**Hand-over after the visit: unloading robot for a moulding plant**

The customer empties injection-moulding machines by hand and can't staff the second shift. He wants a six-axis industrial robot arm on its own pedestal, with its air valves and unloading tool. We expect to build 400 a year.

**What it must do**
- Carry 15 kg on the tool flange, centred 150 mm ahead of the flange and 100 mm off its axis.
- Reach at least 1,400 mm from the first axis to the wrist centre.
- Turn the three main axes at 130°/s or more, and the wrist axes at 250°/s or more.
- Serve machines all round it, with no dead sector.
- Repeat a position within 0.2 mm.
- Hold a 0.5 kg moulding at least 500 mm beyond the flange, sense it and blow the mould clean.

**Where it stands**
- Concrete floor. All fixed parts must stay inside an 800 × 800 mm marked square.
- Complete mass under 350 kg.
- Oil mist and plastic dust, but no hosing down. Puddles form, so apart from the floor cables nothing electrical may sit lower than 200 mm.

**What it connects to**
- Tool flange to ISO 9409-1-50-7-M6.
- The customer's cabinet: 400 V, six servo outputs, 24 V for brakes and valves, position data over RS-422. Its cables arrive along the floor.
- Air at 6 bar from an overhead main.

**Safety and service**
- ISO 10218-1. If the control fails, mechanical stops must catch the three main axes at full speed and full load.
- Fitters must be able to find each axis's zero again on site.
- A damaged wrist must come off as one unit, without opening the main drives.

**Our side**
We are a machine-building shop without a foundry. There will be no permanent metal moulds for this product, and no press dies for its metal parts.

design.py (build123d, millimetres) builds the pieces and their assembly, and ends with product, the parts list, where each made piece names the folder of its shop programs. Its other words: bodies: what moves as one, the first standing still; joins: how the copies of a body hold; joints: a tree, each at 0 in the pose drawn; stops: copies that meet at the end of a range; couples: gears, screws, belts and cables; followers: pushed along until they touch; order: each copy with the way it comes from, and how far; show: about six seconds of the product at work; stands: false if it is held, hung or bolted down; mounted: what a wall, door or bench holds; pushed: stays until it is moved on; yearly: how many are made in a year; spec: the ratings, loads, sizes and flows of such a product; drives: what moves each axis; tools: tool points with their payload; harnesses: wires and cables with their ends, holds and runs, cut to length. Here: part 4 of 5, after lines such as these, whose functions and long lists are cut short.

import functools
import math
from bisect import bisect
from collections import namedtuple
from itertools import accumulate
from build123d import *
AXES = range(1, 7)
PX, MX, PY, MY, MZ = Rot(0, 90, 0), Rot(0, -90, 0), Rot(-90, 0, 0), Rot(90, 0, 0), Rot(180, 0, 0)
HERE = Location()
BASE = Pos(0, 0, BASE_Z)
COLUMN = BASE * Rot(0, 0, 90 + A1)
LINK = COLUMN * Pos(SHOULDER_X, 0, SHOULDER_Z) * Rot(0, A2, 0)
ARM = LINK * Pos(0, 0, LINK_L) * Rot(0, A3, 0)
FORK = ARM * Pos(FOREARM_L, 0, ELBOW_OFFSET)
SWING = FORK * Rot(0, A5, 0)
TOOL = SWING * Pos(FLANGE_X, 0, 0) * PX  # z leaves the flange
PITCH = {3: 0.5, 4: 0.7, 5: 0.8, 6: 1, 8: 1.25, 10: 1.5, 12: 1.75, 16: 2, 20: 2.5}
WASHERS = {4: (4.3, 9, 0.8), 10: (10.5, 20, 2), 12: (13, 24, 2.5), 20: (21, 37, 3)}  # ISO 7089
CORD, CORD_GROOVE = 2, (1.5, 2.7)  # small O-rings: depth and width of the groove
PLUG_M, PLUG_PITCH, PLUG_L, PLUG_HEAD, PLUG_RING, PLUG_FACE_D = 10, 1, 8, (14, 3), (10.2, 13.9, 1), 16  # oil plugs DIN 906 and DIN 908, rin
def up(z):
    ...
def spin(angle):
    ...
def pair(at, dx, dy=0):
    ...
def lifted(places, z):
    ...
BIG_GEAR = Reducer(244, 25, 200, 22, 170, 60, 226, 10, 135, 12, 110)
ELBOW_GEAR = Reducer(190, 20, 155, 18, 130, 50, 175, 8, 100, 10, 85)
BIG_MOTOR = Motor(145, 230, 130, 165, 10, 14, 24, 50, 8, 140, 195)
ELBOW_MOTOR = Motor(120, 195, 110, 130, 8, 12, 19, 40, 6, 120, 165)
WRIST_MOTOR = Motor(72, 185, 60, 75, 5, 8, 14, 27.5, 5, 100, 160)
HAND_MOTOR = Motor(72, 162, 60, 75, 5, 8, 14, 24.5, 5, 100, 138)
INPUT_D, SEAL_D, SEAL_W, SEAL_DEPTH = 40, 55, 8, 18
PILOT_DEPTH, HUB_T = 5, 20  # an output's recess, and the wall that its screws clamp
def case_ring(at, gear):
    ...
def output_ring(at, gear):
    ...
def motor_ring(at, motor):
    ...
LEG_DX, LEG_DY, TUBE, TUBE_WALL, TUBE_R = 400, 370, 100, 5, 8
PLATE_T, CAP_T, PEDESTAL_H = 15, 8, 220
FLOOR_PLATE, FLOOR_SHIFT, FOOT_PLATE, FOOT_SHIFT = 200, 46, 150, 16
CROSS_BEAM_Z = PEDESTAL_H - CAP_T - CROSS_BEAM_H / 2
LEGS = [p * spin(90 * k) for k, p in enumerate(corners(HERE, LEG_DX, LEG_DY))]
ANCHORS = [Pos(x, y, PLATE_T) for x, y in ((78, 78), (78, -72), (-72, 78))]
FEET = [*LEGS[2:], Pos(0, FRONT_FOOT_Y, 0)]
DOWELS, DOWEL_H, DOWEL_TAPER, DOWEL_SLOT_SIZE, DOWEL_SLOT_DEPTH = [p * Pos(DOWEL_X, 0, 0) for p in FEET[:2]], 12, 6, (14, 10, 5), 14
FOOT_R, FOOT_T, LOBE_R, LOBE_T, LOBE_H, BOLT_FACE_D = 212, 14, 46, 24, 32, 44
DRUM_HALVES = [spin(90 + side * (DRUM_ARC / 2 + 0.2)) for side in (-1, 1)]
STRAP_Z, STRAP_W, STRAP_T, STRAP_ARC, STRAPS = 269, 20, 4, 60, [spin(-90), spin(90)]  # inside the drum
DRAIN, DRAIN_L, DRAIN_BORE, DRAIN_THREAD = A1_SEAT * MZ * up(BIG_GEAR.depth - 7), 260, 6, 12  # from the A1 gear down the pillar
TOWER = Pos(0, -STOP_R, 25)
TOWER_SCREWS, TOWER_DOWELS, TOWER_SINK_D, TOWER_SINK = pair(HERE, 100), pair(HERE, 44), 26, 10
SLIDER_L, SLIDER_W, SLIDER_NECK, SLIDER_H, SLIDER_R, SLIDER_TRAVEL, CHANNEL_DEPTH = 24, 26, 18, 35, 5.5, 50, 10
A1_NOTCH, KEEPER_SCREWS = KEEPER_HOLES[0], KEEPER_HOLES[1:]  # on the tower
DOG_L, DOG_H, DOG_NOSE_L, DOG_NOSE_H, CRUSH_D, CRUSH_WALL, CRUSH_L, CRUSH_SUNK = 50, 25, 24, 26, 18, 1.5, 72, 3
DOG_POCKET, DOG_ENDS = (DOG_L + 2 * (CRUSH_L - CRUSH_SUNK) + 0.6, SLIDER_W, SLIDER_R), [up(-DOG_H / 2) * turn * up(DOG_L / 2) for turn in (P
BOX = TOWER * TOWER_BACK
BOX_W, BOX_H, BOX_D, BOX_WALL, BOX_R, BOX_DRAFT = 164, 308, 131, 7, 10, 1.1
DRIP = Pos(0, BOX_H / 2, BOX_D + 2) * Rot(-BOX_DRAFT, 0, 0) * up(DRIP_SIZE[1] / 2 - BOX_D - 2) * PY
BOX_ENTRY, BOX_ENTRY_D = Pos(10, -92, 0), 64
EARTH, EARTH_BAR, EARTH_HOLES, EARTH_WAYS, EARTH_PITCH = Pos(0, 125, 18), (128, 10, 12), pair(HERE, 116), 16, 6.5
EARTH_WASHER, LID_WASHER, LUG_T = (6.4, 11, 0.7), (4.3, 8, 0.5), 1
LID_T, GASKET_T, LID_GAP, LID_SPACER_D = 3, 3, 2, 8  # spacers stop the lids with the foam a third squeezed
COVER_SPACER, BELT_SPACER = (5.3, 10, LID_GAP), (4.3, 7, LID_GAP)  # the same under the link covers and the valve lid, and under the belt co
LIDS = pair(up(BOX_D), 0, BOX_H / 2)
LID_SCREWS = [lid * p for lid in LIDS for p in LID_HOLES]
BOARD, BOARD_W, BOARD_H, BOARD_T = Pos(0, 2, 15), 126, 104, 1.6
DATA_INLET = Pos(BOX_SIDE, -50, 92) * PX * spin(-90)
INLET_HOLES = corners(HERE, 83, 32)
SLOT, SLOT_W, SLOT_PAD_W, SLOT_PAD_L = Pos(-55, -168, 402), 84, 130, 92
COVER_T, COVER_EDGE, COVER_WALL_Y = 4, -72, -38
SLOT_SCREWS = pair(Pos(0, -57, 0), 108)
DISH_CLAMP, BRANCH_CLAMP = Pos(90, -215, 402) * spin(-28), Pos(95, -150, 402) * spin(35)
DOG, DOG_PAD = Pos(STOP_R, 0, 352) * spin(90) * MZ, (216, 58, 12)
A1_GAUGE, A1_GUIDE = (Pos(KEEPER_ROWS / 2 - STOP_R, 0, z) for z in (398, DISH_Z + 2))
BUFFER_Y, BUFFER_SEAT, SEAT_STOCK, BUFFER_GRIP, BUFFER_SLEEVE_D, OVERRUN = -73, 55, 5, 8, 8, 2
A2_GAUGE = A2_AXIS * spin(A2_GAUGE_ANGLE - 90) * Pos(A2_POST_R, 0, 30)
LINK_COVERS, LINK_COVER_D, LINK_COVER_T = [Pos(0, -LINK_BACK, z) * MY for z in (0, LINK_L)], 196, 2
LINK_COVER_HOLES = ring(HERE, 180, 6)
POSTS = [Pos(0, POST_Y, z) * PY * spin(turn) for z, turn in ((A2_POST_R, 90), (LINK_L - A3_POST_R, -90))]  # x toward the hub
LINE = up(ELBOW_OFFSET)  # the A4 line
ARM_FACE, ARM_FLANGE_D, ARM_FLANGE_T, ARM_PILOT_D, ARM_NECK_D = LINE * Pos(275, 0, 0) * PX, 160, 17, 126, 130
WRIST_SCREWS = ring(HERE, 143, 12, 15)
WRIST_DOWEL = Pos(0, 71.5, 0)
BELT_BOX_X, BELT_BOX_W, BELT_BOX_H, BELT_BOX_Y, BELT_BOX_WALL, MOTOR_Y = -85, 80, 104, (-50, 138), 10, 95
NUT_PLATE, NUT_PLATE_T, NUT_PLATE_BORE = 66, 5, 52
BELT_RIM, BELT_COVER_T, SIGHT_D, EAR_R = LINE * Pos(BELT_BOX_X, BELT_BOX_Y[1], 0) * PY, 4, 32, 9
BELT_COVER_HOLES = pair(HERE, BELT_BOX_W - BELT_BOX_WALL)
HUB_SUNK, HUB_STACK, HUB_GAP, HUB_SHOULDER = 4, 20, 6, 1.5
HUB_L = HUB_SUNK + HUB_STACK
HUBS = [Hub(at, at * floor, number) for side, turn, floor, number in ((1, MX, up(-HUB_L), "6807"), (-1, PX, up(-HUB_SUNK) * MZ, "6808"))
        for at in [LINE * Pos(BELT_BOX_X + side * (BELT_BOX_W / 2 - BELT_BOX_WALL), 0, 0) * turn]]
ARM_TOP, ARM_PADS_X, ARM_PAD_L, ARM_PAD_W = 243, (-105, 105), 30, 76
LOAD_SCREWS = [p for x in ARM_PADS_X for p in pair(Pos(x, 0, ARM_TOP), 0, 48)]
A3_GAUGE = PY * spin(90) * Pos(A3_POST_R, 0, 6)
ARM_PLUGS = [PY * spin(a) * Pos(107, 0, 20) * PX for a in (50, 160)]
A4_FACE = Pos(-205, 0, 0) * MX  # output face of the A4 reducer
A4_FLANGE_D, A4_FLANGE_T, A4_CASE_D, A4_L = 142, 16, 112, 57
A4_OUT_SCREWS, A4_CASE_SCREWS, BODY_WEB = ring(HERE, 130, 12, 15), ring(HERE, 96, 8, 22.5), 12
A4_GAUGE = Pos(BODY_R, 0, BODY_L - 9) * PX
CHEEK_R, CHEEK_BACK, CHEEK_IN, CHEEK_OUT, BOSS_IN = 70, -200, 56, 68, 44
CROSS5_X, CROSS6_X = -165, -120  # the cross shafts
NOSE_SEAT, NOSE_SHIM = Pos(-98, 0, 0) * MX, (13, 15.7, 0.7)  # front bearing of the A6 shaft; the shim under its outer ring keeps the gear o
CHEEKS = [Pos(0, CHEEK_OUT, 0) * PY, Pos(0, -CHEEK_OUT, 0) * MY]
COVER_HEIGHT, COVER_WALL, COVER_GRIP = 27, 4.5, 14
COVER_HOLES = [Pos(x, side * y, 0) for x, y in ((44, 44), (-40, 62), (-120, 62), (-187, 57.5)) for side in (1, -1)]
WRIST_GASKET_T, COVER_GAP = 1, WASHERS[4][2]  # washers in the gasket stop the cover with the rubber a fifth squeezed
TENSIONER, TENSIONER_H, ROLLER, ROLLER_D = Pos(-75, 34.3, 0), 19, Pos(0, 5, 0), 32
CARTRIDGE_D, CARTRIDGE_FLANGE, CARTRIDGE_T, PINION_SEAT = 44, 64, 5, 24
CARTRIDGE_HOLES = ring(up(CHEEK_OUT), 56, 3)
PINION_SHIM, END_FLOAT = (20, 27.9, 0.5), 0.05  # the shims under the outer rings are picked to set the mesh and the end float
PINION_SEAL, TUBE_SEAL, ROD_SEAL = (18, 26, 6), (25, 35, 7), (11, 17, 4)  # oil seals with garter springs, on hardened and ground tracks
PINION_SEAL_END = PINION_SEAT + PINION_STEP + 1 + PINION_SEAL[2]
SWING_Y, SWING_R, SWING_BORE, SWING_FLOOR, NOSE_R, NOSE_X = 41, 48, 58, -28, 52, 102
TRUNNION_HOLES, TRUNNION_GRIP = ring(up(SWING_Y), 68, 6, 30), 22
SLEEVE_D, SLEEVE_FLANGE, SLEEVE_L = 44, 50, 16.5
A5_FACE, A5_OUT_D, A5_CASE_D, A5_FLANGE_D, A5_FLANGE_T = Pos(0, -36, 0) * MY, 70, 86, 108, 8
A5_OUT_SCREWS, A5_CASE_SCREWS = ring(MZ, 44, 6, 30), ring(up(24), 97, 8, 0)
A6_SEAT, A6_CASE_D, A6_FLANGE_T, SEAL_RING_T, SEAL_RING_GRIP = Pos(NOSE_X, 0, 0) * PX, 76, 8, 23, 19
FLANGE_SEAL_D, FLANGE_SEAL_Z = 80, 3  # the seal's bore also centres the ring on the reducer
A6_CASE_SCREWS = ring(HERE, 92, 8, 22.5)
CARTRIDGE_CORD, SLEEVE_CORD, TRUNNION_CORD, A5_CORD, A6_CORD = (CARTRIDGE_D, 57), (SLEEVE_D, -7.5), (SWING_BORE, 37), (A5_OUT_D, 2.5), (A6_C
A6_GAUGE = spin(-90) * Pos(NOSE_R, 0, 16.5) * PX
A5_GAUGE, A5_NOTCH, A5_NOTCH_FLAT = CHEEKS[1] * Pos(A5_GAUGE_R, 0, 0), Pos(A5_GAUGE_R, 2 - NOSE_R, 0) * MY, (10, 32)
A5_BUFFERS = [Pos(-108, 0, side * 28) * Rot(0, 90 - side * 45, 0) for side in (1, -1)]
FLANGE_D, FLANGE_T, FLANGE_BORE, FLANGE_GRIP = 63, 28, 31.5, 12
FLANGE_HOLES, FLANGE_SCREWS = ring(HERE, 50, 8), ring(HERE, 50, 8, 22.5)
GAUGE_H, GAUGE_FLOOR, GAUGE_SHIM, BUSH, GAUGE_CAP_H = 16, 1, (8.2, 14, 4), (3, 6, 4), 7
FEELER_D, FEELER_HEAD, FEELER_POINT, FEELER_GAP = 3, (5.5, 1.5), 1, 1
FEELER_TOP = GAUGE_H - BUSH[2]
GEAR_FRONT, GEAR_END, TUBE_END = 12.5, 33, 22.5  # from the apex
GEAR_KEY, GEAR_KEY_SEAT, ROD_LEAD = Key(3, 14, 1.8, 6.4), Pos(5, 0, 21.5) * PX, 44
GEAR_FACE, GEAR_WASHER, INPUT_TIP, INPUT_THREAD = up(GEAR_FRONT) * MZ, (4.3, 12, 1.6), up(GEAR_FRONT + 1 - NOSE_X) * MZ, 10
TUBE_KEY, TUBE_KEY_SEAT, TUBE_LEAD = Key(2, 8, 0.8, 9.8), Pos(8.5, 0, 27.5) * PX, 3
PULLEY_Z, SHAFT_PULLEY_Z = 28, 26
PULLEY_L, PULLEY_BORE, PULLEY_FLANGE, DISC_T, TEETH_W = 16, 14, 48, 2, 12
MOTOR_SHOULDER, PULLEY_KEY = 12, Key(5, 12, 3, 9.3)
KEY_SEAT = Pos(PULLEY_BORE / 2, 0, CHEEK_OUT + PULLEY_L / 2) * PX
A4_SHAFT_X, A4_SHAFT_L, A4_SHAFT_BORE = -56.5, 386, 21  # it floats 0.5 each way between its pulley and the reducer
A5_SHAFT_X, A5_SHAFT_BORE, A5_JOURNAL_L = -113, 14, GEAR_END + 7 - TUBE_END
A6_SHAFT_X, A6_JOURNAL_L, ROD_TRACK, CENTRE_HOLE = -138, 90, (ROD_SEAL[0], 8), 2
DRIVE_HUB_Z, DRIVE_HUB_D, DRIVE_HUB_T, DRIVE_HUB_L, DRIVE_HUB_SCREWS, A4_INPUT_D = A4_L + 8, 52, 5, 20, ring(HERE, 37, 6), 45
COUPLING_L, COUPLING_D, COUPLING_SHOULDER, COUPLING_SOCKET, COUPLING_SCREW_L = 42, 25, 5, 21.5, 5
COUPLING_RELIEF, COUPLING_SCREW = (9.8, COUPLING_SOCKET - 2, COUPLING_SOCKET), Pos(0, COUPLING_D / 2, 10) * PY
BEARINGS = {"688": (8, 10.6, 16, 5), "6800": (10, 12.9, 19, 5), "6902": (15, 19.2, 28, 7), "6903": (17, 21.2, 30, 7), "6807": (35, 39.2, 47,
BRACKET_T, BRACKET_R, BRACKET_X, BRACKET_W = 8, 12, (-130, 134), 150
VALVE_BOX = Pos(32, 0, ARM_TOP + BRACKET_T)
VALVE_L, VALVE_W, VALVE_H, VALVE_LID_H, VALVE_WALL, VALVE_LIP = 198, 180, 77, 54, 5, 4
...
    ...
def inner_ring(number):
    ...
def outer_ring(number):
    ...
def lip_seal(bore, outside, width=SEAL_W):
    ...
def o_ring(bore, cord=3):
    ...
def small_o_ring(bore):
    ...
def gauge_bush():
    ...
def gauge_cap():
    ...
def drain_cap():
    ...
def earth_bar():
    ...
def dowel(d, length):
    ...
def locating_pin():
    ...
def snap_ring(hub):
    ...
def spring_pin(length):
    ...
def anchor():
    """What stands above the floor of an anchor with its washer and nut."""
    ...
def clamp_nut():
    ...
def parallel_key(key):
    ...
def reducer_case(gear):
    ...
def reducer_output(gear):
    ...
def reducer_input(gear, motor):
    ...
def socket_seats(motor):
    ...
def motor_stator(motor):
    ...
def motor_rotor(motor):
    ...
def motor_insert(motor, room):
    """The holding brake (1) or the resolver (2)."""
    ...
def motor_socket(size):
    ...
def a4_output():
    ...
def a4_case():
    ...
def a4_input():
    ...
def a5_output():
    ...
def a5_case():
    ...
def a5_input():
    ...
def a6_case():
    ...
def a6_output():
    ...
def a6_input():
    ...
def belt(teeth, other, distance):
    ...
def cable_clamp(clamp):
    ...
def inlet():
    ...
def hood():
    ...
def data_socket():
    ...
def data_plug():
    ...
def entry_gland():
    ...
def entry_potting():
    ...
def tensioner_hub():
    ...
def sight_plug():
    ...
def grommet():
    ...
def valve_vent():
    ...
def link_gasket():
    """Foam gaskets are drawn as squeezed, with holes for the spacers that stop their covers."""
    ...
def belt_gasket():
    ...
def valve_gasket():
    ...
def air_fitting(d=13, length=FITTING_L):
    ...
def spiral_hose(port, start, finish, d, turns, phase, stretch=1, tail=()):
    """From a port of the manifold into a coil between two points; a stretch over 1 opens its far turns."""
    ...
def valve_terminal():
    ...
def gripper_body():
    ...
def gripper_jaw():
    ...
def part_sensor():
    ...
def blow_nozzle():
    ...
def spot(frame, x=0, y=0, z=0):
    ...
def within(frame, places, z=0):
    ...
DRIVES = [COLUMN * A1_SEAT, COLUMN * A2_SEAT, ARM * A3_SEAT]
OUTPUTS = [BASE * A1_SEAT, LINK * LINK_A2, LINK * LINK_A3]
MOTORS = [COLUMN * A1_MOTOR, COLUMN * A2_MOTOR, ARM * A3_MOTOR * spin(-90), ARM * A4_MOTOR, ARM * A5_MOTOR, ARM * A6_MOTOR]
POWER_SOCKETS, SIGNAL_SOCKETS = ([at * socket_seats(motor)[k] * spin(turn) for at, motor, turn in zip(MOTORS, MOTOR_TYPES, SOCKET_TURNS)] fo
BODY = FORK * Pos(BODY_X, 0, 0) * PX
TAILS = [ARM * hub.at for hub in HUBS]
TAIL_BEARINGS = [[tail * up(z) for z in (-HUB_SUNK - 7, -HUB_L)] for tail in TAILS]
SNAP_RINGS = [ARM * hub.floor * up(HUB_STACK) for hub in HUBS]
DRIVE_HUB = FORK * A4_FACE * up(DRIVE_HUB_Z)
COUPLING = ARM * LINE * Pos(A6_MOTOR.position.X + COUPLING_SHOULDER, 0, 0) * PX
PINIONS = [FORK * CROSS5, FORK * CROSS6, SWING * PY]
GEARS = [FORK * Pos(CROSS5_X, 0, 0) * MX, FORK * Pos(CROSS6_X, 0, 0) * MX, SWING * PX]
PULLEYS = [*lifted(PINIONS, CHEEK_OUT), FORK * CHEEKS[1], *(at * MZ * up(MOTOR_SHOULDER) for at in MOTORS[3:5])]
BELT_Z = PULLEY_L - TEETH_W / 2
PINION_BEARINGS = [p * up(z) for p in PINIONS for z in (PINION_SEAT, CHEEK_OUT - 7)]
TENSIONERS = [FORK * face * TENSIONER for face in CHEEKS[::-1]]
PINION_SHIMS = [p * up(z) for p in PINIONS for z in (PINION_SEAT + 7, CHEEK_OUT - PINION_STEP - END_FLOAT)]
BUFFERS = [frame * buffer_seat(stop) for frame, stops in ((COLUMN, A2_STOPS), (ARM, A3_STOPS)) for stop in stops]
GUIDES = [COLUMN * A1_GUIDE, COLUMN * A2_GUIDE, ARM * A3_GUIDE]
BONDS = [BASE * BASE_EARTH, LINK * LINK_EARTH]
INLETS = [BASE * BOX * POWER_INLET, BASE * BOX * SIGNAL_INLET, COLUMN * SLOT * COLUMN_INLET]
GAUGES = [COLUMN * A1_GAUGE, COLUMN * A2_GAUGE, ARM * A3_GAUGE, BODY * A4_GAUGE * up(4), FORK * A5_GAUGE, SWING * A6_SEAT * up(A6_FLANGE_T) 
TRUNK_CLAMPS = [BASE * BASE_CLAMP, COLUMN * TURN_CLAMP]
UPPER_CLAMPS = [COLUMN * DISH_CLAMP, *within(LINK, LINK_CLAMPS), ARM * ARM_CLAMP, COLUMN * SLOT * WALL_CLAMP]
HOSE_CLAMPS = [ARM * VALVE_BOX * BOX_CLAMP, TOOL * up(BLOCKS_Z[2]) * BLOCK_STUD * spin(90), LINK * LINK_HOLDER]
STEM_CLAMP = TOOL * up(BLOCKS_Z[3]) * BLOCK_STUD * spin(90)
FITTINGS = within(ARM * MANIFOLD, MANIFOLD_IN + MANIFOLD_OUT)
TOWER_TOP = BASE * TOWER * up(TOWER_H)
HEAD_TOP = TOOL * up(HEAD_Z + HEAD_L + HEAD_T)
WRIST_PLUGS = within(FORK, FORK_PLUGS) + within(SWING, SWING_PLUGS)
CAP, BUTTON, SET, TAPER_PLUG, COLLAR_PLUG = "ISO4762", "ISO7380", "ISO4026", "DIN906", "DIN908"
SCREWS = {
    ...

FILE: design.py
    "A2 output plug": ("link", SET, 10, 8, [OUTPUTS[1] * MZ * up(BIG_GEAR.depth + 1)]),
    "Slot cover screw": ("column", CAP, 6, 12, within(COLUMN * SLOT, SLOT_SCREWS, COVER_T)),
    "Column inlet screw": ("column", CAP, 4, 8, within(INLETS[2], INLET_HOLES, 4)),
    "A2 output screw": ("link", CAP, 12, 40, lifted(output_ring(OUTPUTS[1], BIG_GEAR), HUB_T + WASHERS[12][2])),
    "A3 output screw": ("link", CAP, 10, 40, lifted(output_ring(OUTPUTS[2], ELBOW_GEAR), HUB_T + WASHERS[10][2])),
    "Link cover screw": ("link", BUTTON, 5, 12, [LINK * cover * p * up(LID_GAP + LINK_COVER_T) for cover in LINK_COVERS for p in LINK_COVER_HOLES]),
    "A3 case screw": ("arm", CAP, 8, 35, lifted(case_ring(DRIVES[2], ELBOW_GEAR), ELBOW_GEAR.flange_t)),
    "A3 motor screw": ("arm", CAP, 8, 25, lifted(motor_ring(MOTORS[2], ELBOW_MOTOR), ELBOW_MOTOR.flange_t)),
    "Arm oil plug": ("arm", TAPER_PLUG, PLUG_M, PLUG_L, within(ARM, ARM_PLUGS, -2)),
    "Wrist motor screw": ("arm", CAP, 5, 25, [p for at in MOTORS[3:5] for p in lifted(motor_ring(at, WRIST_MOTOR), WRIST_MOTOR.flange_t)]),
    "Hand motor screw": ("arm", CAP, 5, 16, lifted(motor_ring(MOTORS[5], HAND_MOTOR), HAND_MOTOR.flange_t)),
    "Coupling screw": ("A6 shaft", SET, 4, COUPLING_SCREW_L, [COUPLING * COUPLING_SCREW * up(COUPLING_SCREW_L - (COUPLING_D - HAND_MOTOR.shaft) / 2)]),
    "Drive hub screw": ("A4 shaft", CAP, 3, 10, within(DRIVE_HUB, DRIVE_HUB_SCREWS, DRIVE_HUB_T)),
    "Belt cover screw": ("arm", BUTTON, 4, 12, within(ARM * BELT_RIM, BELT_COVER_HOLES, LID_GAP + BELT_COVER_T)),
    "Wrist screw": ("arm", CAP, 6, 30, [ARM * ARM_FACE * p * MZ * up(ARM_FLANGE_T) for p in WRIST_SCREWS]),
    "A4 case screw": ("arm", CAP, 6, 25, within(FORK * A4_FACE, A4_CASE_SCREWS, A4_L + BODY_WEB)),
    "Bracket screw": ("arm", CAP, 8, 20, within(ARM, LOAD_SCREWS[:2], BRACKET_T)),
    "Front valve box screw": ("arm", CAP, 8, 25, within(ARM, LOAD_SCREWS[2:], BRACKET_T + VALVE_WALL)),
    "Rear valve box screw": ("arm", CAP, 6, 12, within(ARM * VALVE_BOX, VALVE_BOX_SCREWS, VALVE_WALL)),
    "Valve screw": ("arm", CAP, 4, 8, within(ARM * VALVE_BOX * VALVES, VALVE_SCREWS, 4)),
    "Valve lid screw": ("arm", CAP, 5, 60, within(ARM * VALVE_BOX, VALVE_LID_SCREWS, VALVE_H + LID_GAP + VALVE_LID_H - 4)),
    "Manifold screw": ("arm", CAP, 5, 30, within(ARM * MANIFOLD, MANIFOLD_SCREWS, MANIFOLD_W)),
    "A4 output screw": ("fork", CAP, 5, 25, within(FORK * A4_FACE, A4_OUT_SCREWS, A4_FLANGE_T)),
    "Fork oil plug": ("fork", COLLAR_PLUG, PLUG_M, PLUG_L, lifted(WRIST_PLUGS[:2], PLUG_RING[2])),
    "Swing oil plug": ("swing", COLLAR_PLUG, PLUG_M, PLUG_L, lifted(WRIST_PLUGS[2:], PLUG_RING[2])),
    "A5 case screw": ("fork", CAP, 4, 12, within(FORK * A5_FACE, A5_CASE_SCREWS, 4)),
    "Cartridge screw": ("fork", CAP, 4, 12, [at * p for at in PINIONS[:2] for p in CARTRIDGE_HOLES]),
    "Wrist cover screw": ("fork", CAP, 4, 20, [FORK * face * p * up(COVER_GAP + COVER_GRIP) for face in CHEEKS for p in COVER_HOLES]),
    "Tensioner screw": ("fork", BUTTON, 5, 25, lifted(TENSIONERS, TENSIONER_H)),
    "A5 output screw": ("swing", CAP, 6, 20, within(SWING * A5_FACE, A5_OUT_SCREWS, 8)),
    "Trunnion screw": ("swing", CAP, 4, 30, within(SWING * PY, TRUNNION_HOLES, TRUNNION_GRIP)),
    "A6 case screw": ("swing", CAP, 4, 35, within(SWING * A6_SEAT, A6_CASE_SCREWS, A6_FLANGE_T + SEAL_RING_GRIP)),
    "Gear screw": ("A6 input", CAP, 4, 10, within(GEARS[2], [GEAR_FACE], GEAR_WASHER[2])),
    "Flange screw": ("flange", CAP, 4, 20, within(TOOL, FLANGE_SCREWS, FLANGE_GRIP - FLANGE_T)),
    "Adapter screw": ("flange", CAP, 6, 25, within(TOOL, FLANGE_HOLES[1:], ADAPTER_GRIP)),
    "Block screw": ("flange", CAP, 8, 80, within(TOOL, BLOCK_HOLES, BLOCKS_Z[1] + BLOCK_T)),
    "Stay screw": ("flange", CAP, 8, 45, [*within(TOOL * up(BLOCKS_Z[2]) * MZ, BLOCK_HOLES), *within(TOOL, BLOCK_HOLES, BLOCKS_Z[3] + BLOCK_T)]),
    "Stem clamp screw": ("flange", CAP, 8, 50, [TOOL * up(z) * PINCH for z in BLOCKS_Z]),
    "Stem set screw": ("flange", SET, 8, 10, [TOOL * up(HEAD_Z + HEAD_PIN_Z) * MY * up(STEM_D / 2 + 10)]),  # takes the play out of the pinned head
    "Sensor screw": ("flange", CAP, 3, 20, within(HEAD_TOP, SENSOR_SCREWS)),
    "Head screw": ("flange", CAP, 5, 20, within(HEAD_TOP, HEAD_SCREWS + GRIPPER_SCREWS + NOZZLE_SCREWS)),
    "Upper finger screw": ("upper jaw", CAP, 3, 12, within(TOOL * GRIPPER * JAWS[0], FINGER_HOLES)),
    "Lower finger screw": ("lower jaw", CAP, 3, 12, within(TOOL * GRIPPER * JAWS[1], FINGER_HOLES)),
}


def each(places, piece):
    return [place * piece for place in places]


def screws(name):
    _, standard, m, length, places = SCREWS[name]
    return each(places, screw(standard, m, length))


if __name__ == "__main__":
    assembly = Compound(children=[
        *each([p * Pos(FLOOR_SHIFT, FLOOR_SHIFT, 0) for p in LEGS], make_floor_plate()),  # Floor plate
        *each([p * Pos(FLOOR_SHIFT, FLOOR_SHIFT, 0) * a for p in LEGS for a in ANCHORS], anchor()),  # Floor anchor
        *each([p * Pos(FOOT_SHIFT, FOOT_SHIFT, PLATE_T) for p in LEGS], make_foot_plate()),  # Foot plate
        *each(lifted(LEGS, 2 * PLATE_T), make_leg()),  # Leg
        *each(lifted(LEGS + FEET[2:], PEDESTAL_H - CAP_T), make_leg_cap()),  # Leg cap
        *each(pair(Pos(0, (TUBE - LEG_DY) / 2, PEDESTAL_H - TUBE / 2) * PY, LEG_DX), make_side_beam()),  # Side beam
        *each(pair(Pos((TUBE - LEG_DX) / 2, 0, CROSS_BEAM_Z) * PX, 0, LEG_DY), make_cross_beam()),  # Cross beam
        Pos(0, (LEG_DY + TUBE) / 2, CROSS_BEAM_Z) * PY * make_outrigger(),  # Outrigger-1
        *each(lifted(FEET, PEDESTAL_H), make_pad()),  # Pad

        *each(lifted(DOWELS, PEDESTAL_H), locating_pin()),  # Base dowel
        BASE * make_base(),  # Base-1
        *each(within(BASE, FEET, LOBE_H), washer(*WASHERS[20])),  # Base washer
        BASE * TOWER * make_stop_tower(),  # Stop tower-1
        TOWER_TOP * up(-CHANNEL_DEPTH) * make_stop_slider(),  # Stop slider-1
        *each([TOWER_TOP, COLUMN * DOG], make_stop_keeper()),  # Stop keeper
        *each(within(BASE * TOWER, TOWER_DOWELS, -20), dowel(10, 40)),  # Tower dowel
        TOWER_TOP * A1_NOTCH * make_notch_pin(),  # Notch pin-1
        BASE * DRAIN * make_drain_pipe(),  # Drain pipe-1
        BASE * DRAIN * up(DRAIN_L) * drain_cap(),  # Drain cap-1
        *each(within(BASE, DRUM_HALVES), make_drum_half()),  # Drum half
        *each(within(BASE, STRAPS), make_drum_strap()),  # Drum strap
        *each(within(BASE, STRAPS), make_drum_liner()),  # Drum liner
        BASE * BOX * DRIP * make_drip_cover(),  # Drip cover-1
        BASE * BOX * make_junction_box(),  # Junction box-1
        BASE * BOX * up(BOX_D) * make_box_gasket(),  # Box gasket-1
        *each(within(BASE * BOX, LID_SCREWS), washer(WASHERS[4][0], LID_SPACER_D, LID_GAP)),  # Lid spacer
        *each(within(BASE * BOX * EARTH, EARTH_HOLES) + BONDS, washer(*EARTH_WASHER)),  # Earth lock washer
        BASE * BOX * EARTH * up(EARTH_WASHER[2]) * earth_bar(),  # Earth bar-1
        *each(within(BASE * BOX, LID_SCREWS, LID_GAP + LID_T), washer(*LID_WASHER)),  # Lid lock washer
        BASE * BOX * BOX_ENTRY * entry_gland(),  # Entry gland-1
        BASE * BOX * BOX_ENTRY * entry_potting(),  # Entry potting-1
        *each(within(BASE * BOX, LIDS, LID_GAP), make_box_lid()),  # Box lid
        BASE * BOX * BOARD * make_resolver_board(),  # Resolver board-1
        *each(INLETS, inlet()),  # Connector housing
        *each(INLETS, hood()),  # Connector hood
        BASE * BOX * DATA_INLET * data_socket(),  # Data socket-1
        BASE * BOX * DATA_INLET * data_plug(),  # Data plug-1
        *each(DRIVES[:2], reducer_case(BIG_GEAR)),  # Main reducer case
        *each(OUTPUTS[:2], reducer_output(BIG_GEAR)),  # Main reducer output
        *each(DRIVES[:2], reducer_input(BIG_GEAR, BIG_MOTOR)),  # Main reducer input
        *each(lifted(DRIVES[:2], 10), o_ring(195)),  # Main O-ring
        *each(lifted(MOTORS[:3], -SEAL_DEPTH), lip_seal(INPUT_D, SEAL_D)),  # Input seal
        COLUMN * make_column(),  # Column-1
        COLUMN * DOG * make_stop_dog(),  # Stop dog-1
        *each(within(COLUMN * DOG, DOG_ENDS, -CRUSH_SUNK), make_crush_tube()),  # Crush tube
        COLUMN * SLOT * make_slot_cover(),  # Slot cover-1
        *each(MOTORS[:2], motor_stator(BIG_MOTOR)),  # Main motor
        *each(MOTORS[:2], motor_rotor(BIG_MOTOR)),  # Main rotor
        *each(MOTORS[:2], motor_insert(BIG_MOTOR, 1)),  # Main brake
        *each(MOTORS[:2], motor_insert(BIG_MOTOR, 2)),  # Main resolver
        LINK * make_link_arm(),  # Link arm-1
        *each(lifted(output_ring(OUTPUTS[1], BIG_GEAR), HUB_T), washer(*WASHERS[12])),  # A2 washer
        *each(lifted(output_ring(OUTPUTS[2], ELBOW_GEAR), HUB_T), washer(*WASHERS[10])),  # A3 washer
        *each(within(LINK, LINK_COVERS), link_gasket()),  # Link gasket
        *each([p for cover in LINK_COVERS for p in within(LINK * cover, LINK_COVER_HOLES)] + within(ARM * VALVE_BOX, VALVE_LID_SCREWS, VALVE_H), washer(*COVER_SPACER)),  # Cover spacer
        *each(within(LINK, LINK_COVERS, LID_GAP), make_link_cover()),  # Link cover
        *each(within(LINK, POSTS), make_stop_post()),  # Stop post
        *each(BUFFERS[:2], make_shoulder_buffer()),  # Shoulder buffer
        *each(BUFFERS[2:], make_stop_buffer()),  # Stop buffer
        *each(BUFFERS, washer(6.1, BUFFER_SLEEVE_D + 0.15, BUFFER_GRIP)),  # Buffer sleeve
        DRIVES[2] * reducer_case(ELBOW_GEAR),  # Elbow reducer case-1
        OUTPUTS[2] * reducer_output(ELBOW_GEAR),  # Elbow reducer output-1
        DRIVES[2] * spin(-90) * reducer_input(ELBOW_GEAR, ELBOW_MOTOR),  # Elbow reducer input-1
        DRIVES[2] * up(10) * o_ring(150),  # Elbow O-ring-1
        ARM * make_arm_housing(),  # Arm housing-1
        ARM * BELT_RIM * belt_gasket(),  # Belt gasket-1
        *each(within(ARM * BELT_RIM, BELT_COVER_HOLES), washer(*BELT_SPACER)),  # Belt cover spacer
        ARM * BELT_RIM * up(LID_GAP) * make_belt_cover(),  # Belt cover-1
        ARM * BELT_RIM * up(LID_GAP + BELT_COVER_T) * sight_plug(),  # Sight plug-1
        *each(lifted(MOTORS[3:5], -BELT_BOX_WALL - NUT_PLATE_T), make_nut_plate()),  # Nut plate
        MOTORS[2] * motor_stator(ELBOW_MOTOR),  # Elbow motor-1
        MOTORS[2] * motor_rotor(ELBOW_MOTOR),  # Elbow rotor-1
        MOTORS[2] * motor_insert(ELBOW_MOTOR, 1),  # Elbow brake-1
        MOTORS[2] * motor_insert(ELBOW_MOTOR, 2),  # Elbow resolver-1
        *each(MOTORS[3:5], motor_stator(WRIST_MOTOR)),  # Wrist motor
        *each(MOTORS[3:5], motor_rotor(WRIST_MOTOR)),  # Wrist rotor
        *each(MOTORS[3:5], motor_insert(WRIST_MOTOR, 1)),  # Wrist brake
        *each(MOTORS[3:5], motor_insert(WRIST_MOTOR, 2)),  # Wrist resolver
        MOTORS[5] * motor_stator(HAND_MOTOR),  # Hand motor-1
        MOTORS[5] * spin(90) * motor_rotor(HAND_MOTOR),  # Hand rotor-1
        MOTORS[5] * motor_insert(HAND_MOTOR, 1),  # Hand brake-1
        MOTORS[5] * motor_insert(HAND_MOTOR, 2),  # Hand resolver-1
        *each(POWER_SOCKETS[:3], motor_socket(23)),  # Large motor socket
        *each(POWER_SOCKETS[3:] + SIGNAL_SOCKETS, motor_socket(17)),  # Small motor socket
        ARM * LINE * PX * up(A4_SHAFT_X) * make_a4_shaft(),  # A4 shaft-1
        ARM * LINE * PX * up(A5_SHAFT_X) * make_a5_shaft(),  # A5 shaft-1
        ARM * LINE * PX * up(A6_SHAFT_X) * make_a6_shaft(),  # A6 shaft-1
        TAILS[0] * make_a4_pulley(),  # A4 pulley-1
        TAILS[1] * make_a5_pulley(),  # A5 pulley-1
        COUPLING * make_coupling(),  # Coupling-1
        DRIVE_HUB * make_a4_drive_hub(),  # A4 drive hub-1
        *each(PULLEYS, make_pulley()),  # Pulley
        *each(lifted(PULLEYS, PULLEY_L), make_pulley_disc()),  # Pulley disc
        *each(lifted(PULLEYS, PULLEY_L + DISC_T), screw(BUTTON, 5, 12)),  # Pulley screw
        PULLEYS[4] * up(BELT_Z) * belt(PULLEY_Z, SHAFT_PULLEY_Z, MOTOR_Y),  # A4 motor belt-1
        PULLEYS[5] * up(BELT_Z) * spin(180) * belt(PULLEY_Z, SHAFT_PULLEY_Z, MOTOR_Y),  # A5 motor belt-1
        PULLEYS[0] * up(BELT_Z) * belt(PULLEY_Z, PULLEY_Z, -CROSS5_X),  # A5 wrist belt-1
        PULLEYS[1] * up(BELT_Z) * belt(PULLEY_Z, PULLEY_Z, -CROSS6_X),  # A6 wrist belt-1
        *each(TAIL_BEARINGS[0], inner_ring("6807")),  # A4 tail bearing inner
        *each(TAIL_BEARINGS[0], outer_ring("6807")),  # A4 tail bearing outer
        *each(TAIL_BEARINGS[1], inner_ring("6808")),  # A5 tail bearing inner
        *each(TAIL_BEARINGS[1], outer_ring("6808")),  # A5 tail bearing outer
        TAILS[0] * up(7 - HUB_L) * washer(35.1, 39, HUB_GAP),  # A4 tail spacer-1
        TAILS[1] * up(7 - HUB_L) * washer(40.1, 44, HUB_GAP),  # A5 tail spacer-1
        SNAP_RINGS[0] * snap_ring(HUBS[0]),  # A4 snap ring-1
        SNAP_RINGS[1] * snap_ring(HUBS[1]),  # A5 snap ring-1
        FORK * A4_FACE * MZ * inner_ring("6903"),  # Tube bearing inner-1
        FORK * A4_FACE * MZ * outer_ring("6903"),  # Tube bearing outer-1
        FORK * NOSE_SEAT * MZ * inner_ring("688"),  # Nose bearing inner-1
        FORK * NOSE_SEAT * MZ * outer_ring("688"),  # Nose bearing outer-1
        FORK * NOSE_SEAT * MZ * up(BEARINGS["688"][3] + END_FLOAT) * washer(*NOSE_SHIM),  # Nose shim-1
        GEARS[0] * up(13) * inner_ring("6800"),  # Rod bearing inner-1
        GEARS[0] * up(13) * outer_ring("6800"),  # Rod bearing outer-1
        *each(PINION_BEARINGS, inner_ring("6902")),  # Pinion bearing inner
        *each(PINION_BEARINGS, outer_ring("6902")),  # Pinion bearing outer
        SWING * PY * up(CHEEK_IN) * inner_ring("61816"),  # Cheek bearing inner-1
        FORK * PY * up(CHEEK_IN) * outer_ring("61816"),  # Cheek bearing outer-1
        BODY * make_wrist_body(),  # Wrist body-1
        FORK * A4_FACE * a4_case(),  # A4 reducer case-1
        FORK * A4_FACE * a4_output(),  # A4 reducer output-1
        FORK * A4_FACE * a4_input(),  # A4 reducer input-1
        FORK * make_fork(),  # Fork-1
        FORK * A4_FACE * make_bearing_sleeve(),  # Bearing sleeve-1
        *each(TENSIONERS, tensioner_hub()),  # Tensioner hub
        *each([p * ROLLER for p in TENSIONERS], washer(20.06, ROLLER_D, 10, 5)),  # Tensioner roller
        *each(within(FORK, CHEEKS), make_wrist_gasket()),  # Wrist gasket
        *each([FORK * face * p for face in CHEEKS for p in COVER_HOLES], washer(*WASHERS[4])),  # Gasket washer
        *each(within(FORK, CHEEKS, COVER_GAP), make_wrist_cover()),  # Wrist cover
        *each(within(FORK, A5_BUFFERS), plain_turned([(0, -5), (2, -5), (2, 0), (8, 0), (8, 3, 1), (0, 3)])),  # Wrist buffer
        *each(PINIONS[:2], make_pinion_cartridge()),  # Pinion cartridge
        *each(PINIONS, make_mitre_pinion()),  # Mitre pinion
        *each([p * KEY_SEAT for p in PINIONS], parallel_key(PULLEY_KEY)),  # Pinion key
        *each(lifted(PINIONS, PINION_SEAT + 7), make_pinion_spacer()),  # Pinion spacer
        GEARS[1] * up(GEAR_END) * make_rod_spacer(),  # Rod spacer-1
        *each(PINION_SHIMS, washer(*PINION_SHIM)),  # Pinion shim
        *each(lifted(PINIONS, PINION_SEAL_END - PINION_SEAL[2]), lip_seal(*PINION_SEAL)),  # Pinion seal
        FORK * A4_FACE * up(-SLEEVE_L) * lip_seal(*TUBE_SEAL),  # Tube seal-1
        GEARS[0] * up(18.2) * lip_seal(*ROD_SEAL),  # Rod seal-1
        *each([*lifted(PINIONS[:2], CARTRIDGE_CORD[1]), FORK * A4_FACE * up(SLEEVE_CORD[1])], small_o_ring(CARTRIDGE_D)),  # Fork O-ring
        PINIONS[2] * up(TRUNNION_CORD[1]) * small_o_ring(SWING_BORE),  # Trunnion O-ring-1
        SWING * A5_FACE * up(A5_CORD[1]) * small_o_ring(A5_OUT_D),  # A5 O-ring-1
        SWING * A6_SEAT * up(A6_CORD[1]) * small_o_ring(A6_CASE_D),  # A6 O-ring-1
        *each(WRIST_PLUGS, washer(*PLUG_RING)),  # Plug washer
        GEARS[1] * GEAR_KEY_SEAT * parallel_key(GEAR_KEY),  # Gear key-1
        GEARS[0] * TUBE_KEY_SEAT * parallel_key(TUBE_KEY),  # Tube key-1
        BODY * WRIST_DOWEL * up(-10) * dowel(6, 20),  # Wrist dowel-1
        GEARS[0] * make_hollow_mitre_gear(),  # Hollow mitre gear-1
        *each(GEARS[1:], make_mitre_gear()),  # Mitre gear
        GEARS[2] * GEAR_FACE * washer(*GEAR_WASHER),  # Gear washer-1
        FORK * A5_FACE * a5_case(),  # A5 reducer case-1
        SWING * A5_FACE * a5_output(),  # A5 reducer output-1
        FORK * A5_FACE * a5_input(),  # A5 reducer input-1
        SWING * make_swing_housing(),  # Swing housing-1
        SWING * PY * make_trunnion(),  # Trunnion-1
        SWING * A6_SEAT * a6_case(),  # A6 reducer case-1
        SWING * A6_SEAT * a6_output(),  # A6 reducer output-1
        SWING * A6_SEAT * a6_input(),  # A6 reducer input-1
        SWING * A6_SEAT * up(A6_FLANGE_T) * make_seal_ring(),  # Seal ring-1
        SWING * A6_SEAT * up(A6_FLANGE_T + FLANGE_SEAL_Z) * lip_seal(FLANGE_D, FLANGE_SEAL_D),  # Flange seal-1
        TOOL * make_tool_flange(),  # Tool flange-1
        *each(GAUGES, make_gauge_cartridge()),  # Gauge cartridge
        BODY * A4_GAUGE * washer(*GAUGE_SHIM),  # Gauge shim-1
        GAUGES[0] * up(FEELER_TOP) * make_a1_feeler(),  # A1 feeler-1
        GAUGES[1] * up(FEELER_TOP) * make_a2_feeler(),  # A2 feeler-1
        GAUGES[2] * up(FEELER_TOP) * make_a3_feeler(),  # A3 feeler-1
        GAUGES[3] * up(FEELER_TOP) * make_a4_feeler(),  # A4 feeler-1
        GAUGES[4] * up(FEELER_TOP) * make_a5_feeler(),  # A5 feeler-1
        GAUGES[5] * up(FEELER_TOP) * make_a6_feeler(),  # A6 feeler-1
        *each(lifted(GAUGES, GAUGE_FLOOR), washer(4.6, 5.4, FEELER_TOP - FEELER_HEAD[1] - GAUGE_FLOOR)),  # Gauge spring
        *each(lifted(GAUGES, FEELER_TOP) + GUIDES, gauge_bush()),  # Gauge bush
        *each(lifted(GAUGES, GAUGE_H), gauge_cap()),  # Gauge cap
        *each(TRUNK_CLAMPS, cable_clamp(TRUNK_CLAMP)),  # Trunk clamp
        *each(UPPER_CLAMPS, cable_clamp(UPPER_CLAMP)),  # Harness clamp
        *each([UPPER_CLAMPS[4] * up(-COVER_T) * MZ, HOSE_CLAMPS[0] * up(-VALVE_WALL) * MZ], clamp_nut()),  # Clamp nut
        COLUMN * BRANCH_CLAMP * cable_clamp(SMALL_CLAMP),  # Branch clamp-1
        STEM_CLAMP * cable_clamp(THIN_CLAMP),  # Stem clamp-1
        *each(HOSE_CLAMPS[::2], cable_clamp(HOSE_CLAMP)),  # Conduit clamp
        HOSE_CLAMPS[1] * cable_clamp(TOOL_CLAMP),  # Tool clamp-1
        ARM * up(ARM_TOP) * make_valve_bracket(),  # Valve bracket-1
        ARM * VALVE_BOX * make_valve_box(),  # Valve box-1
        ARM * VALVE_BOX * up(VALVE_H) * valve_gasket(),  # Valve gasket-1
        ARM * VALVE_BOX * up(VALVE_H + LID_GAP + VALVE_LID_H) * MZ * make_valve_lid(),  # Valve lid-1
        ARM * VALVE_BOX * VALVES * valve_terminal(),  # Valve terminal-1
        *each(within(ARM * VALVE_BOX, GROMMETS), grommet()),  # Grommet
        ARM * VALVE_BOX * VALVE_VENT * valve_vent(),  # Valve vent-1
        ARM * MANIFOLD * make_air_manifold(),  # Air manifold-1
        *each(FITTINGS[:3], air_fitting()),  # Air fitting
        FITTINGS[3] * air_fitting(18, BLOW_VALVE_L),  # Blow valve-1
        ARM * spiral_hose(MANIFOLD_OUT[0], (262, 62, 322), (172, 40, 287), 40, 8, 320, tail=(44, -HOSE_GRIP)),  # Valve coil-1
        ARM * spiral_hose(MANIFOLD_IN[0], (236, 135, 462), (790, 160, 870), 128, 8.5, 180, 1.25),  # Supply coil-1
        ARM * spiral_hose(MANIFOLD_IN[1], (266, 134, 460), (800, 160, 855), 60, 18, 180, 1.1),  # Blow coil-1
        TOOL * FLANGE_HOLES[0] * up(-FLANGE_T) * dowel(6, 35),  # Tool dowel-1
        TOOL * make_tool_adapter(),  # Tool adapter-1
        TOOL * up(STEM_Z) * make_tool_stem(),  # Tool stem-1
        *each([TOOL * up(z) for z in BLOCKS_Z], make_stem_block()),  # Stem block
        *each(within(TOOL, BLOCK_HOLES, BLOCKS_Z[2] + BLOCK_T), make_tool_stay()),  # Tool stay
        TOOL * up(HEAD_Z) * make_head_boss(),  # Head boss-1
        TOOL * up(HEAD_Z + HEAD_L) * make_head_plate(),  # Head plate-1
        TOOL * SENSOR * part_sensor(),  # Part sensor-1
        TOOL * NOZZLE * blow_nozzle(),  # Blow nozzle-1
        TOOL * up(ADAPTER_PIN_Z) * PX * spring_pin(95),  # Adapter pin-1
        TOOL * up(HEAD_Z + HEAD_PIN_Z) * PX * spring_pin(55),  # Head pin-1
        TOOL * GRIPPER * gripper_body(),  # Gripper body-1
        *each(within(TOOL * GRIPPER, JAWS), gripper_jaw()),  # Gripper jaw
        *each(within(TOOL * GRIPPER, JAWS), make_finger()),  # Finger
        *screws("Base bolt"),  # Base bolt
        *screws("A1 output screw"),  # A1 output screw
        *screws("Tower screw"),  # Tower screw
        *screws("Keeper screw"),  # Keeper screw
        *screws("Drum screw"),  # Drum screw
        *screws("Strap screw"),  # Strap screw
        *screws("Drip cover screw"),  # Drip cover screw
        *screws("Box screw"),  # Box screw
        *screws("Lid screw"),  # Lid screw
        *screws("Earth screw"),  # Earth screw
        *screws("Board screw"),  # Board screw
        *screws("Inlet screw"),  # Inlet screw
        *screws("Data socket screw"),  # Data socket screw
        *screws("A1 case screw"),  # A1 case screw
        *screws("A2 case screw"),  # A2 case screw
        *screws("A1 motor screw"),  # A1 motor screw
        *screws("A2 motor screw"),  # A2 motor screw
        *screws("Column oil plug"),  # Column oil plug
        *screws("Slot cover screw"),  # Slot cover screw
        *screws("Column inlet screw"),  # Column inlet screw
        *screws("A2 output screw"),  # A2 output screw
        *screws("A3 output screw"),  # A3 output screw
        *screws("Link cover screw"),  # Link cover screw
        *screws("A3 case screw"),  # A3 case screw
        *screws("A3 motor screw"),  # A3 motor screw
        *screws("Arm oil plug"),  # Arm oil plug
        *screws("Wrist motor screw"),  # Wrist motor screw
        *screws("Wrist screw"),  # Wrist screw
        *screws("A4 case screw"),  # A4 case screw
        *screws("Bracket screw"),  # Bracket screw
        *screws("Front valve box screw"),  # Front valve box screw
        *screws("Rear valve box screw"),  # Rear valve box screw
        *screws("Valve screw"),  # Valve screw
        *screws("Valve lid screw"),  # Valve lid screw
        *screws("Manifold screw"),  # Manifold screw
        *screws("A4 output screw"),  # A4 output screw
        *screws("A5 case screw"),  # A5 case screw
        *screws("Fork oil plug"),  # Fork oil plug
        *screws("Swing oil plug"),  # Swing oil plug
        *screws("Cartridge screw"),  # Cartridge screw
        *screws("Wrist cover screw"),  # Wrist cover screw
        *screws("Tensioner screw"),  # Tensioner screw
        *screws("A5 output screw"),  # A5 output screw
        *screws("Trunnion screw"),  # Trunnion screw
        *screws("A6 case screw"),  # A6 case screw
        *screws("Gear screw"),  # Gear screw
        *screws("Flange screw"),  # Flange screw
        *screws("Adapter screw"),  # Adapter screw
        *screws("Block screw"),  # Block screw
        *screws("Stay screw"),  # Stay screw
        *screws("Stem set screw"),  # Stem set screw
        *screws("Head screw"),  # Head screw
        *screws("Upper finger screw"),  # Upper finger screw
        *screws("Lower finger screw"),  # Lower finger screw
        *screws("Base earth screw"),  # Base earth screw
        *screws("Link earth screw"),  # Link earth screw
        *screws("Dog keeper screw"),  # Dog keeper screw
        *screws("A2 buffer screw"),  # A2 buffer screw
        *screws("A3 buffer screw"),  # A3 buffer screw
        *screws("A2 output plug"),  # A2 output plug
        *screws("Hand motor screw"),  # Hand motor screw
        *screws("Belt cover screw"),  # Belt cover screw
        *screws("Coupling screw"),  # Coupling screw
        *screws("Drive hub screw"),  # Drive hub screw
        *screws("Stem clamp screw"),  # Stem clamp screw
        *screws("Sensor screw"),  # Sensor screw
    ])


# ================================================================ the product
ORANGE, GREY, PALE = "#f59a0c paint", "#3c4846 paint", "#dcd8cc paint"
CAST, BAR, MILD, TOUGH = "aluminium A356", "aluminium 6061-T6", "mild steel S235", "alloy steel 42CrMo4"  # the foundry brings the castings to T6 before they are machined
MADE = [
    (MILD, "#ee7d10 paint", "Floor plate, Foot plate, Leg, Leg cap, Side beam, Cross beam, Outrigger, Pad"),
    ("ductile iron", ORANGE, "Base, Stop tower"),
    (CAST, ORANGE, "Column, Link arm, Arm housing, Wrist body, Fork, Swing housing, Wrist cover"),
    (CAST, GREY, "Junction box"),
    (CAST, PALE, "Valve box, Valve lid"),
    (MILD, ORANGE, "Stop keeper, Slot cover, Valve bracket"),
    ("steel DC01", "black paint", "Drum half"),
    ("acetal (POM)", "black plastic", "Drum liner"),
    ("steel DC01", "zinc steel", "Pulley disc"),
    ("aluminium 5052-H32", GREY, "Box lid"),
    ("aluminium 5052-H32", ORANGE, "Link cover, Belt cover, Drip cover"),
    (MILD, "zinc steel", "Nut plate, Drain pipe, Drum strap"),
    ("aluminium 6063-T6", "aluminium", "Crush tube"),
    ("HDPE", "#e08a18 plastic", "Stop buffer, Shoulder buffer"),
    ("stainless steel 304", "stainless steel", ", ".join(f"A{k} feeler" for k in AXES)),
    ("foam", "black rubber", "Box gasket"),  # closed-cell NBR, which bears oil mist
    ("rubber NBR", "black rubber", "Wrist gasket"),
    ("FR4", "green", "Resolver board"),
    ("steel C45", "blackened steel", "Stop slider, A4 shaft, A5 shaft, A6 shaft, Coupling, A4 drive hub, Rod spacer"),
    (TOUGH, "blackened steel", "Stop dog, Stop post"),
    ("steel C45", "steel", "Pulley, A4 pulley, A5 pulley, Pinion spacer"),
    (TOUGH, "steel", "Mitre pinion, Mitre gear, Hollow mitre gear, Tool flange"),
    ("stainless steel 303", "stainless steel", "Gauge cartridge, Notch pin"),
    (BAR, ORANGE, "Seal ring"),
    (BAR, "aluminium", "Bearing sleeve, Pinion cartridge, Trunnion, Air manifold, Tool adapter, Tool stem, Stem block, Tool stay, Head boss, Head plate, Finger"),
]


def threads(places, m, depth, male=False, pitch=None):
    return [{"male": male, "d": m, "pitch": pitch or PITCH[m], "from": spot(p), "to": spot(p, z=-depth)} for p in places]


def bought(name, grams, finish="steel", material="steel", tapped_holes=()):
    return {"bought": name, "grams": grams, "finish": finish, "material": material, **({"threads": list(tapped_holes)} if tapped_holes else {})}


def motor_pieces(size, motor, rating, grams):
    name = f"AC servo motor {rating}, with keyed shaft {motor.shaft} mm, 24 V holding brake, resolver and thermistor"
    end = threads([up(-motor.shaft_l) * MZ], 5, 13) if motor is WRIST_MOTOR else ()
    return {f"{size} motor": bought(name, round(0.66 * grams), GREY, "aluminium", threads(socket_seats(motor), 12, 6, pitch=1)), f"{size} rotor": bought(name, round(0.22 * grams), tapped_holes=end),
            f"{size} brake": bought(name, round(0.1 * grams), "blackened steel"), f"{size} resolver": bought(name, round(0.02 * grams), "copper")}


def reducer_pieces(size, name, grams, case=(), output=(), shaft=(), finish="blackened steel"):
    return {f"{size} reducer case": bought(name, round(0.42 * grams), finish, tapped_holes=case), f"{size} reducer output": bought(name, round(0.52 * grams), tapped_holes=output),
            f"{size} reducer input": bought(name, round(0.06 * grams), tapped_holes=shaft)}


def clamp_piece(clamp):
    head = " with a locking tilt head" if clamp.tilt else ""
    return bought(f"rubber-lined two-piece cable clamp {clamp.bore} mm{head}, M8 stud", 60, "black plastic", "steel", threads([HERE], 8, STUD_L, True))


CONNECTOR_NAME = "heavy-duty modular connector 10 B, 20 poles 16 A 500 V and 12 poles 10 A 250 V, earth on its frame, with locking levers"
GRIPPER_NAME = "pneumatic parallel gripper with two air cylinders 16 mm, 6 bar, stroke 16"
PIECES = {
    **{name: {"folder": name.lower().replace(" ", "_"), "material": material, "finish": finish} for material, finish, names in MADE for name in names.split(", ")},

    **{name: {"bought": f"{standard} M{m}x{length}"} for name, (_, standard, m, length, _) in SCREWS.items()},
    **{f"{name} oil plug": bought(kind, grams, "zinc steel", tapped_holes=threads([HERE], PLUG_M, PLUG_L, True, PLUG_PITCH))
       for names, kind, grams in ((("Column", "Arm"), "taper plug DIN 906 M10 x 1", 4), (("Fork", "Swing"), "collar plug DIN 908 M10 x 1", 7)) for name in names},
    "Plug washer": bought("copper sealing washer DIN 7603 A 10 x 14 x 1", 0.6, "copper", "copper"),
    **{f"{name} bearing {part}": {"bought": f"BEARING {number}"} for name, number in (("Nose", 688), ("Tube", 6903), ("Rod", 6800), ("Pinion", 6902)) for part in ("inner", "outer")},
    **{f"{name} bearing {part}": bought(f"ball bearing {size}", grams) for part in ("inner", "outer")
       for name, size, grams in (("Cheek", "61816-2RS C3, 80 x 100 x 10", 75), ("A4 tail", "61807-2RZ, 35 x 47 x 7", 15), ("A5 tail", "61808-2RZ, 40 x 52 x 7", 17))},
    **motor_pieces("Main", BIG_MOTOR, "400 V 3 kW, 10 Nm, 6 A", 13000),
    **motor_pieces("Elbow", ELBOW_MOTOR, "400 V 1.5 kW, 4.8 Nm, 3.5 A", 8000),
    **motor_pieces("Wrist", WRIST_MOTOR, "400 V 0.7 kW, 1.7 Nm, 1.8 A", 2900),
    **motor_pieces("Hand", HAND_MOTOR, "400 V 0.5 kW, 1.2 Nm, 1.4 A", 2400),
    **reducer_pieces("Main", "cycloidal reducer 125:1, 1080 Nm, two discs, with main bearings", 17400, output=threads(output_ring(HERE, BIG_GEAR), 12, 24) + threads([MZ * up(BIG_GEAR.depth)], 10, 8)),
    **reducer_pieces("Elbow", "cycloidal reducer 125:1, 410 Nm, two discs, with main bearings", 9300, output=threads(output_ring(HERE, ELBOW_GEAR), 10, 24)),
    **reducer_pieces("A4", "strain wave reducer 80:1, 118 Nm, sealed, with cross roller bearing, hollow input shaft tapped 6 x M3, output flange ordered with a zeroing notch", 4300,
                     case=threads(lifted(A4_CASE_SCREWS, A4_L), 6, 16), shaft=threads(lifted(DRIVE_HUB_SCREWS, DRIVE_HUB_Z), 3, 6)),
    **reducer_pieces("A5", "strain wave reducer 80:1, 82 Nm, sealed, flat, with cross roller bearing", 1200, output=threads(A5_OUT_SCREWS, 6, 14), shaft=threads([up(47.5)], 5, 13)),
    **reducer_pieces("A6", "strain wave reducer 30:1, 27 Nm, with sealed and keyed input shaft 10 mm, its end tapped M4, and cross roller bearing", 1400,
                     output=threads(lifted(FLANGE_SCREWS, 10), 4, 10), shaft=threads([INPUT_TIP], 4, INPUT_THREAD), finish=ORANGE),
    "Gear washer": bought("heavy washer DIN 7349 4.3 x 12 x 1.6", 1.2),
    "Pulley screw": {"bought": "ISO7380 M5x12"},
    "Base washer": {"bought": "ISO7089 M20"},
    "A2 washer": {"bought": "ISO7089 M12"},
    "A3 washer": {"bought": "ISO7089 M10"},
    "Gasket washer": {"bought": "ISO7089 M4"},
    "Clamp nut": {"bought": "ISO4032 M8"},
    "Base dowel": bought("hardened locating pin, shank 10 m6 x 30, tapered head 10 f7 x 12", 24),
    "Tool dowel": {"bought": "ISO2338 6x35"},
    "Tower dowel": {"bought": "ISO2338 10x40"},
    "Wrist dowel": {"bought": "ISO2338 6x20"},
    **{f"{name} O-ring": {"bought": f"ORING {bore - 2 * CORD_GROOVE[0]:g}x{CORD}"} for name, bore in (("Fork", CARTRIDGE_D), ("Trunnion", SWING_BORE), ("A5", A5_OUT_D), ("A6", A6_CASE_D))},
    **{f"{name} seal": bought("radial lip seal with garter spring, DIN 3760 form A, {} x {} x {}".format(*size), grams, "black rubber", "rubber FKM")
       for name, size, grams in (("Pinion", PINION_SEAL, 3.5), ("Tube", TUBE_SEAL, 7), ("Rod", ROD_SEAL, 1.2))},
    "Nose shim": bought("bearing shim 13 x 15.7 x 0.7, picked from 0.5 to 0.9 in steps of 0.05", 0.3),
    **{f"A{axis} snap ring": {**bought(f"snap ring for bores SB {BEARINGS[hub.bearing][2]}", 4, "blackened steel", "spring steel"), "flexible": True} for axis, hub in enumerate(HUBS, 4)},
    "Pinion shim": bought("shim DIN 988 20 x 28 x 0.5, picked from 0.3 to 0.7", 1.2),
    "A4 tail spacer": bought(f"spacer ring 35 x 39 x {HUB_GAP}", 11),
    "A5 tail spacer": bought(f"spacer ring 40 x 44 x {HUB_GAP}", 12),
    "Adapter pin": bought("spring pin ISO 8752 6 x 95", 13, "blackened steel"),
    "Head pin": bought("spring pin ISO 8752 6 x 55", 8, "blackened steel"),
    "Gauge spring": bought("compression spring 0.4 x 5.4, 8 coils, free length 14", 0.15, "stainless steel", "stainless steel"),
    "Gauge bush": bought("sintered bronze bush ISO 2795 3 x 6 x 4", 0.6, "bronze", "bronze"),
    "Buffer sleeve": bought("compression limiter M6, 8 x 8", 1.3, "zinc steel"),
    "Gauge cap": bought("threaded dust cap M12", 0.8, "#e08a18 plastic", "PP", threads([HERE], 12, GAUGE_CAP_H)),
    "Drain cap": bought("sealing cap nut M10", 17, "zinc steel", tapped_holes=threads([HERE], 10, 8)),
    "Earth bar": bought(f"brass earth bar, {EARTH_WAYS} screw terminals to 6 mm2", 110, "brass", "brass"),
    "Lid lock washer": bought("serrated lock washer DIN 6798 A 4.3", 0.15),
    "Blow nozzle": bought("block air nozzle, three jets 2 mm, push-in for 8 mm hose", 60, "black plastic", "acetal (POM)", threads(pair(HERE, 0, 18), 5, 10)),
    "Main O-ring": {"bought": "ORING 195x3"},
    "Elbow O-ring": {"bought": "ORING 150x3"},
    "Floor anchor": bought("resin anchor M16 with nut and washer", 120, "#ee7d10 paint"),
    "Gauge shim": bought("spacer ring 8 x 14 x 4", 3),
    "Earth lock washer": bought("serrated lock washer DIN 6798 A 6.4", 0.35),
    "Lid spacer": bought("spacer ring 4.3 x 8 x 2", 0.6),
    "Cover spacer": bought("spacer ring 5.3 x 10 x 2", 0.9),
    "Belt cover spacer": bought("spacer ring 4.3 x 7 x 2", 0.4),
    **{f"{name} gasket": bought(f"gasket of closed-cell NBR foam {GASKET_T} mm, cut to drawing", grams, "black rubber", "foam") for name, grams in (("Link", 4), ("Belt", 1.4), ("Valve", 3))},
    "Valve vent": bought("breather M10 x 1 with sintered bronze filter", 14, "bronze", "bronze", threads([HERE], PLUG_M, VALVE_WALL, True, PLUG_PITCH)),
    "Entry gland": bought("one-piece rubber potting gland 32 x 64 x 16, cup 48", 42, "black rubber", "rubber NBR"),
    "Entry potting": bought("two-part PU cable sealing resin, non-sagging, injected between the cables", 26, "black rubber", "TPU"),
    **{f"Tensioner {part}": bought("eccentric belt tensioner, roller 32 x 10 on ball bearings, throw 5", 45) for part in ("hub", "roller")},
    **{f"{name} key": bought(f"parallel key DIN 6885 A {key.width} x {key.width} x {key.length}", grams)
       for name, key, grams in (("Pinion", PULLEY_KEY, 2), ("Gear", GEAR_KEY, 0.9), ("Tube", TUBE_KEY, 0.25))},
    "Input seal": bought("radial lip seal DIN 3760 40 x 55 x 8", 14, "black rubber", "rubber FKM"),
    "Flange seal": bought("radial lip seal DIN 3760 63 x 80 x 8", 24, "black rubber", "rubber NBR"),
    "Wrist buffer": bought("rubber buffer 16 x 3, M4 stud", 3, "black rubber", "rubber NBR", threads([HERE], 4, 5, True)),
    **{f"{name} belt": bought(f"toothed belt HTD {length}-5M-9", round(length / 27), "black rubber", "rubber CR") for name, length in (("A4 motor", 325), ("A5 motor", 325), ("A5 wrist", 470), ("A6 wrist", 380))},
    "Large motor socket": bought("angled turnable motor socket M23", 70, "nickel", "zinc", threads([HERE], 12, 5, True, 1)),
    "Small motor socket": bought("angled turnable motor socket M17", 40, "nickel", "zinc", threads([HERE], 12, 5, True, 1)),
    "Connector housing": bought(CONNECTOR_NAME, 160, "#b8bcbc paint", "aluminium"),
    "Connector hood": bought(CONNECTOR_NAME, 260, "#b8bcbc paint", "aluminium"),
    "Data socket": bought("M23 signal connector, 12 poles, socket and angled plug", 50, "nickel", "zinc"),
    "Data plug": bought("M23 signal connector, 12 poles, socket and angled plug", 130, "nickel", "zinc"),
    "Trunk clamp": clamp_piece(TRUNK_CLAMP),
    "Harness clamp": clamp_piece(UPPER_CLAMP),
    "Branch clamp": clamp_piece(SMALL_CLAMP),
    "Stem clamp": clamp_piece(THIN_CLAMP),
    **{f"{name} coil": {**bought(f"heat-set PU spiral hose 8 x 5, coil {d} mm", grams, "#3f7fb8 plastic", "TPU"), "flexible": True} for name, d, grams in (("Valve", 40, 40), ("Supply", 128, 140), ("Blow", 60, 135))},
    "Conduit clamp": clamp_piece(HOSE_CLAMP),
    "Tool clamp": clamp_piece(TOOL_CLAMP),
    "Sight plug": bought("snap-in blanking plug 32 mm", 4, "black plastic", "PP"),
    "Grommet": bought("rubber grommet 9 x 14 x 5", 2, "black rubber", "rubber NBR"),
    "Air fitting": bought("swivel fitting M8 with sealing ring and union nut, for 8 mm hose", 10, "nickel", "brass", threads([HERE], 8, 8, True)),
    "Blow valve": bought("coaxial 2/2 solenoid valve 24 V 2 W, shut without current, M8 stud, union nut for 8 mm hose", 55, "nickel", "brass", threads([HERE], 8, 8, True)),
    "Valve terminal": bought("valve terminal, three 5/2 solenoid valves 24 V 1 W, with sensor input and solenoid output", 900, "grey plastic", "aluminium"),
    "Part sensor": bought("optical part sensor 24 V 1 W, background suppression at 50 mm", 25, "black plastic", "PBT-GF30", threads(SENSOR_HOLES, 3, 10)),
    "Gripper body": bought(GRIPPER_NAME, 280, GREY, "aluminium", threads(pair(up(GRIPPER_SIZE[2] / 2), 0, 18), 5, 10)),
    "Gripper jaw": bought(GRIPPER_NAME, 35, tapped_holes=threads(lifted(FINGER_HOLES, -8), 3, 6)),
}
PLANNED_THREADS = {
    "Gauge cartridge": threads([up(-2)], 8, 8, True) + threads([up(GAUGE_H)], 12, GAUGE_CAP_H, True), "Drain pipe": threads([MZ, up(DRAIN_L)], 10, DRAIN_THREAD, True),
    "Column": threads([A1_GAUGE, A2_GAUGE], 8, 12), "Arm housing": threads([A3_GAUGE], 8, 12),
    "Wrist body": threads([A4_GAUGE], 8, 6), "Fork": threads([A5_GAUGE], 8, 12), "Seal ring": threads([A6_GAUGE], 8, 19),
}
for piece_name, planned in PLANNED_THREADS.items():
    PIECES[piece_name]["threads"] = planned
for piece_name in ("Base bolt", "Wrist screw"):
    PIECES[piece_name]["finish"] = ORANGE  # their heads are painted over once they are tight


def numbered(name, *numbers):
    return [f"{name}-{k}" for k in numbers]


def all_of(name, count):
    return numbered(name, *range(1, count + 1))


def motor_case(size, k=1):
    return [f"{size} {part}-{k}" for part in ("motor", "brake", "resolver")]


def reducer(size, k=1):
    return [f"{size} reducer {part}-{k}" for part in ("case", "output", "input")]


def bearing(name, k=1):
    return [f"{name} bearing inner-{k}", f"{name} bearing outer-{k}"]


def pulley_set(k):
    return [f"Pulley-{k}", f"Pulley disc-{k}", f"Pulley screw-{k}"]


def pinion_set(k):
    return [f"Mitre pinion-{k}", f"Pinion key-{k}", f"Pinion spacer-{k}", *numbered("Pinion bearing inner", 2 * k - 1, 2 * k), *pulley_set(k)]


def gauge_set(axis):
    return [f"Gauge cartridge-{axis}", f"Gauge spring-{axis}", f"A{axis} feeler-1", f"Gauge bush-{axis}", f"Gauge cap-{axis}"]


def tail_set(axis):
    return [f"A{axis} pulley-1", f"A{axis} tail spacer-1", *all_of(f"A{axis} tail bearing inner", 2)]


def sockets(axis):
    return [f"Large motor socket-{axis}" if axis < 4 else f"Small motor socket-{axis - 3}", f"Small motor socket-{axis + 3}"]


BODIES = {
    "base": ["Base-1"],
    "stop slider": ["Stop slider-1"],
    "column": ["Column-1", "Stop dog-1", "Slot cover-1", *all_of("Main reducer case", 2), *all_of("Main O-ring", 2), *all_of("Input seal", 2), *motor_case("Main"), *motor_case("Main", 2),
               *sockets(1), *sockets(2), "Connector housing-3", "Connector hood-3", "Trunk clamp-2", "Harness clamp-1", "Branch clamp-1",
               "Harness clamp-5", "Clamp nut-1", *gauge_set(1), *gauge_set(2), *numbered("Gauge bush", 7, 8), "Stop keeper-2", *all_of("Crush tube", 2), *all_of("Shoulder buffer", 2),
               *all_of("Buffer sleeve", 2)],
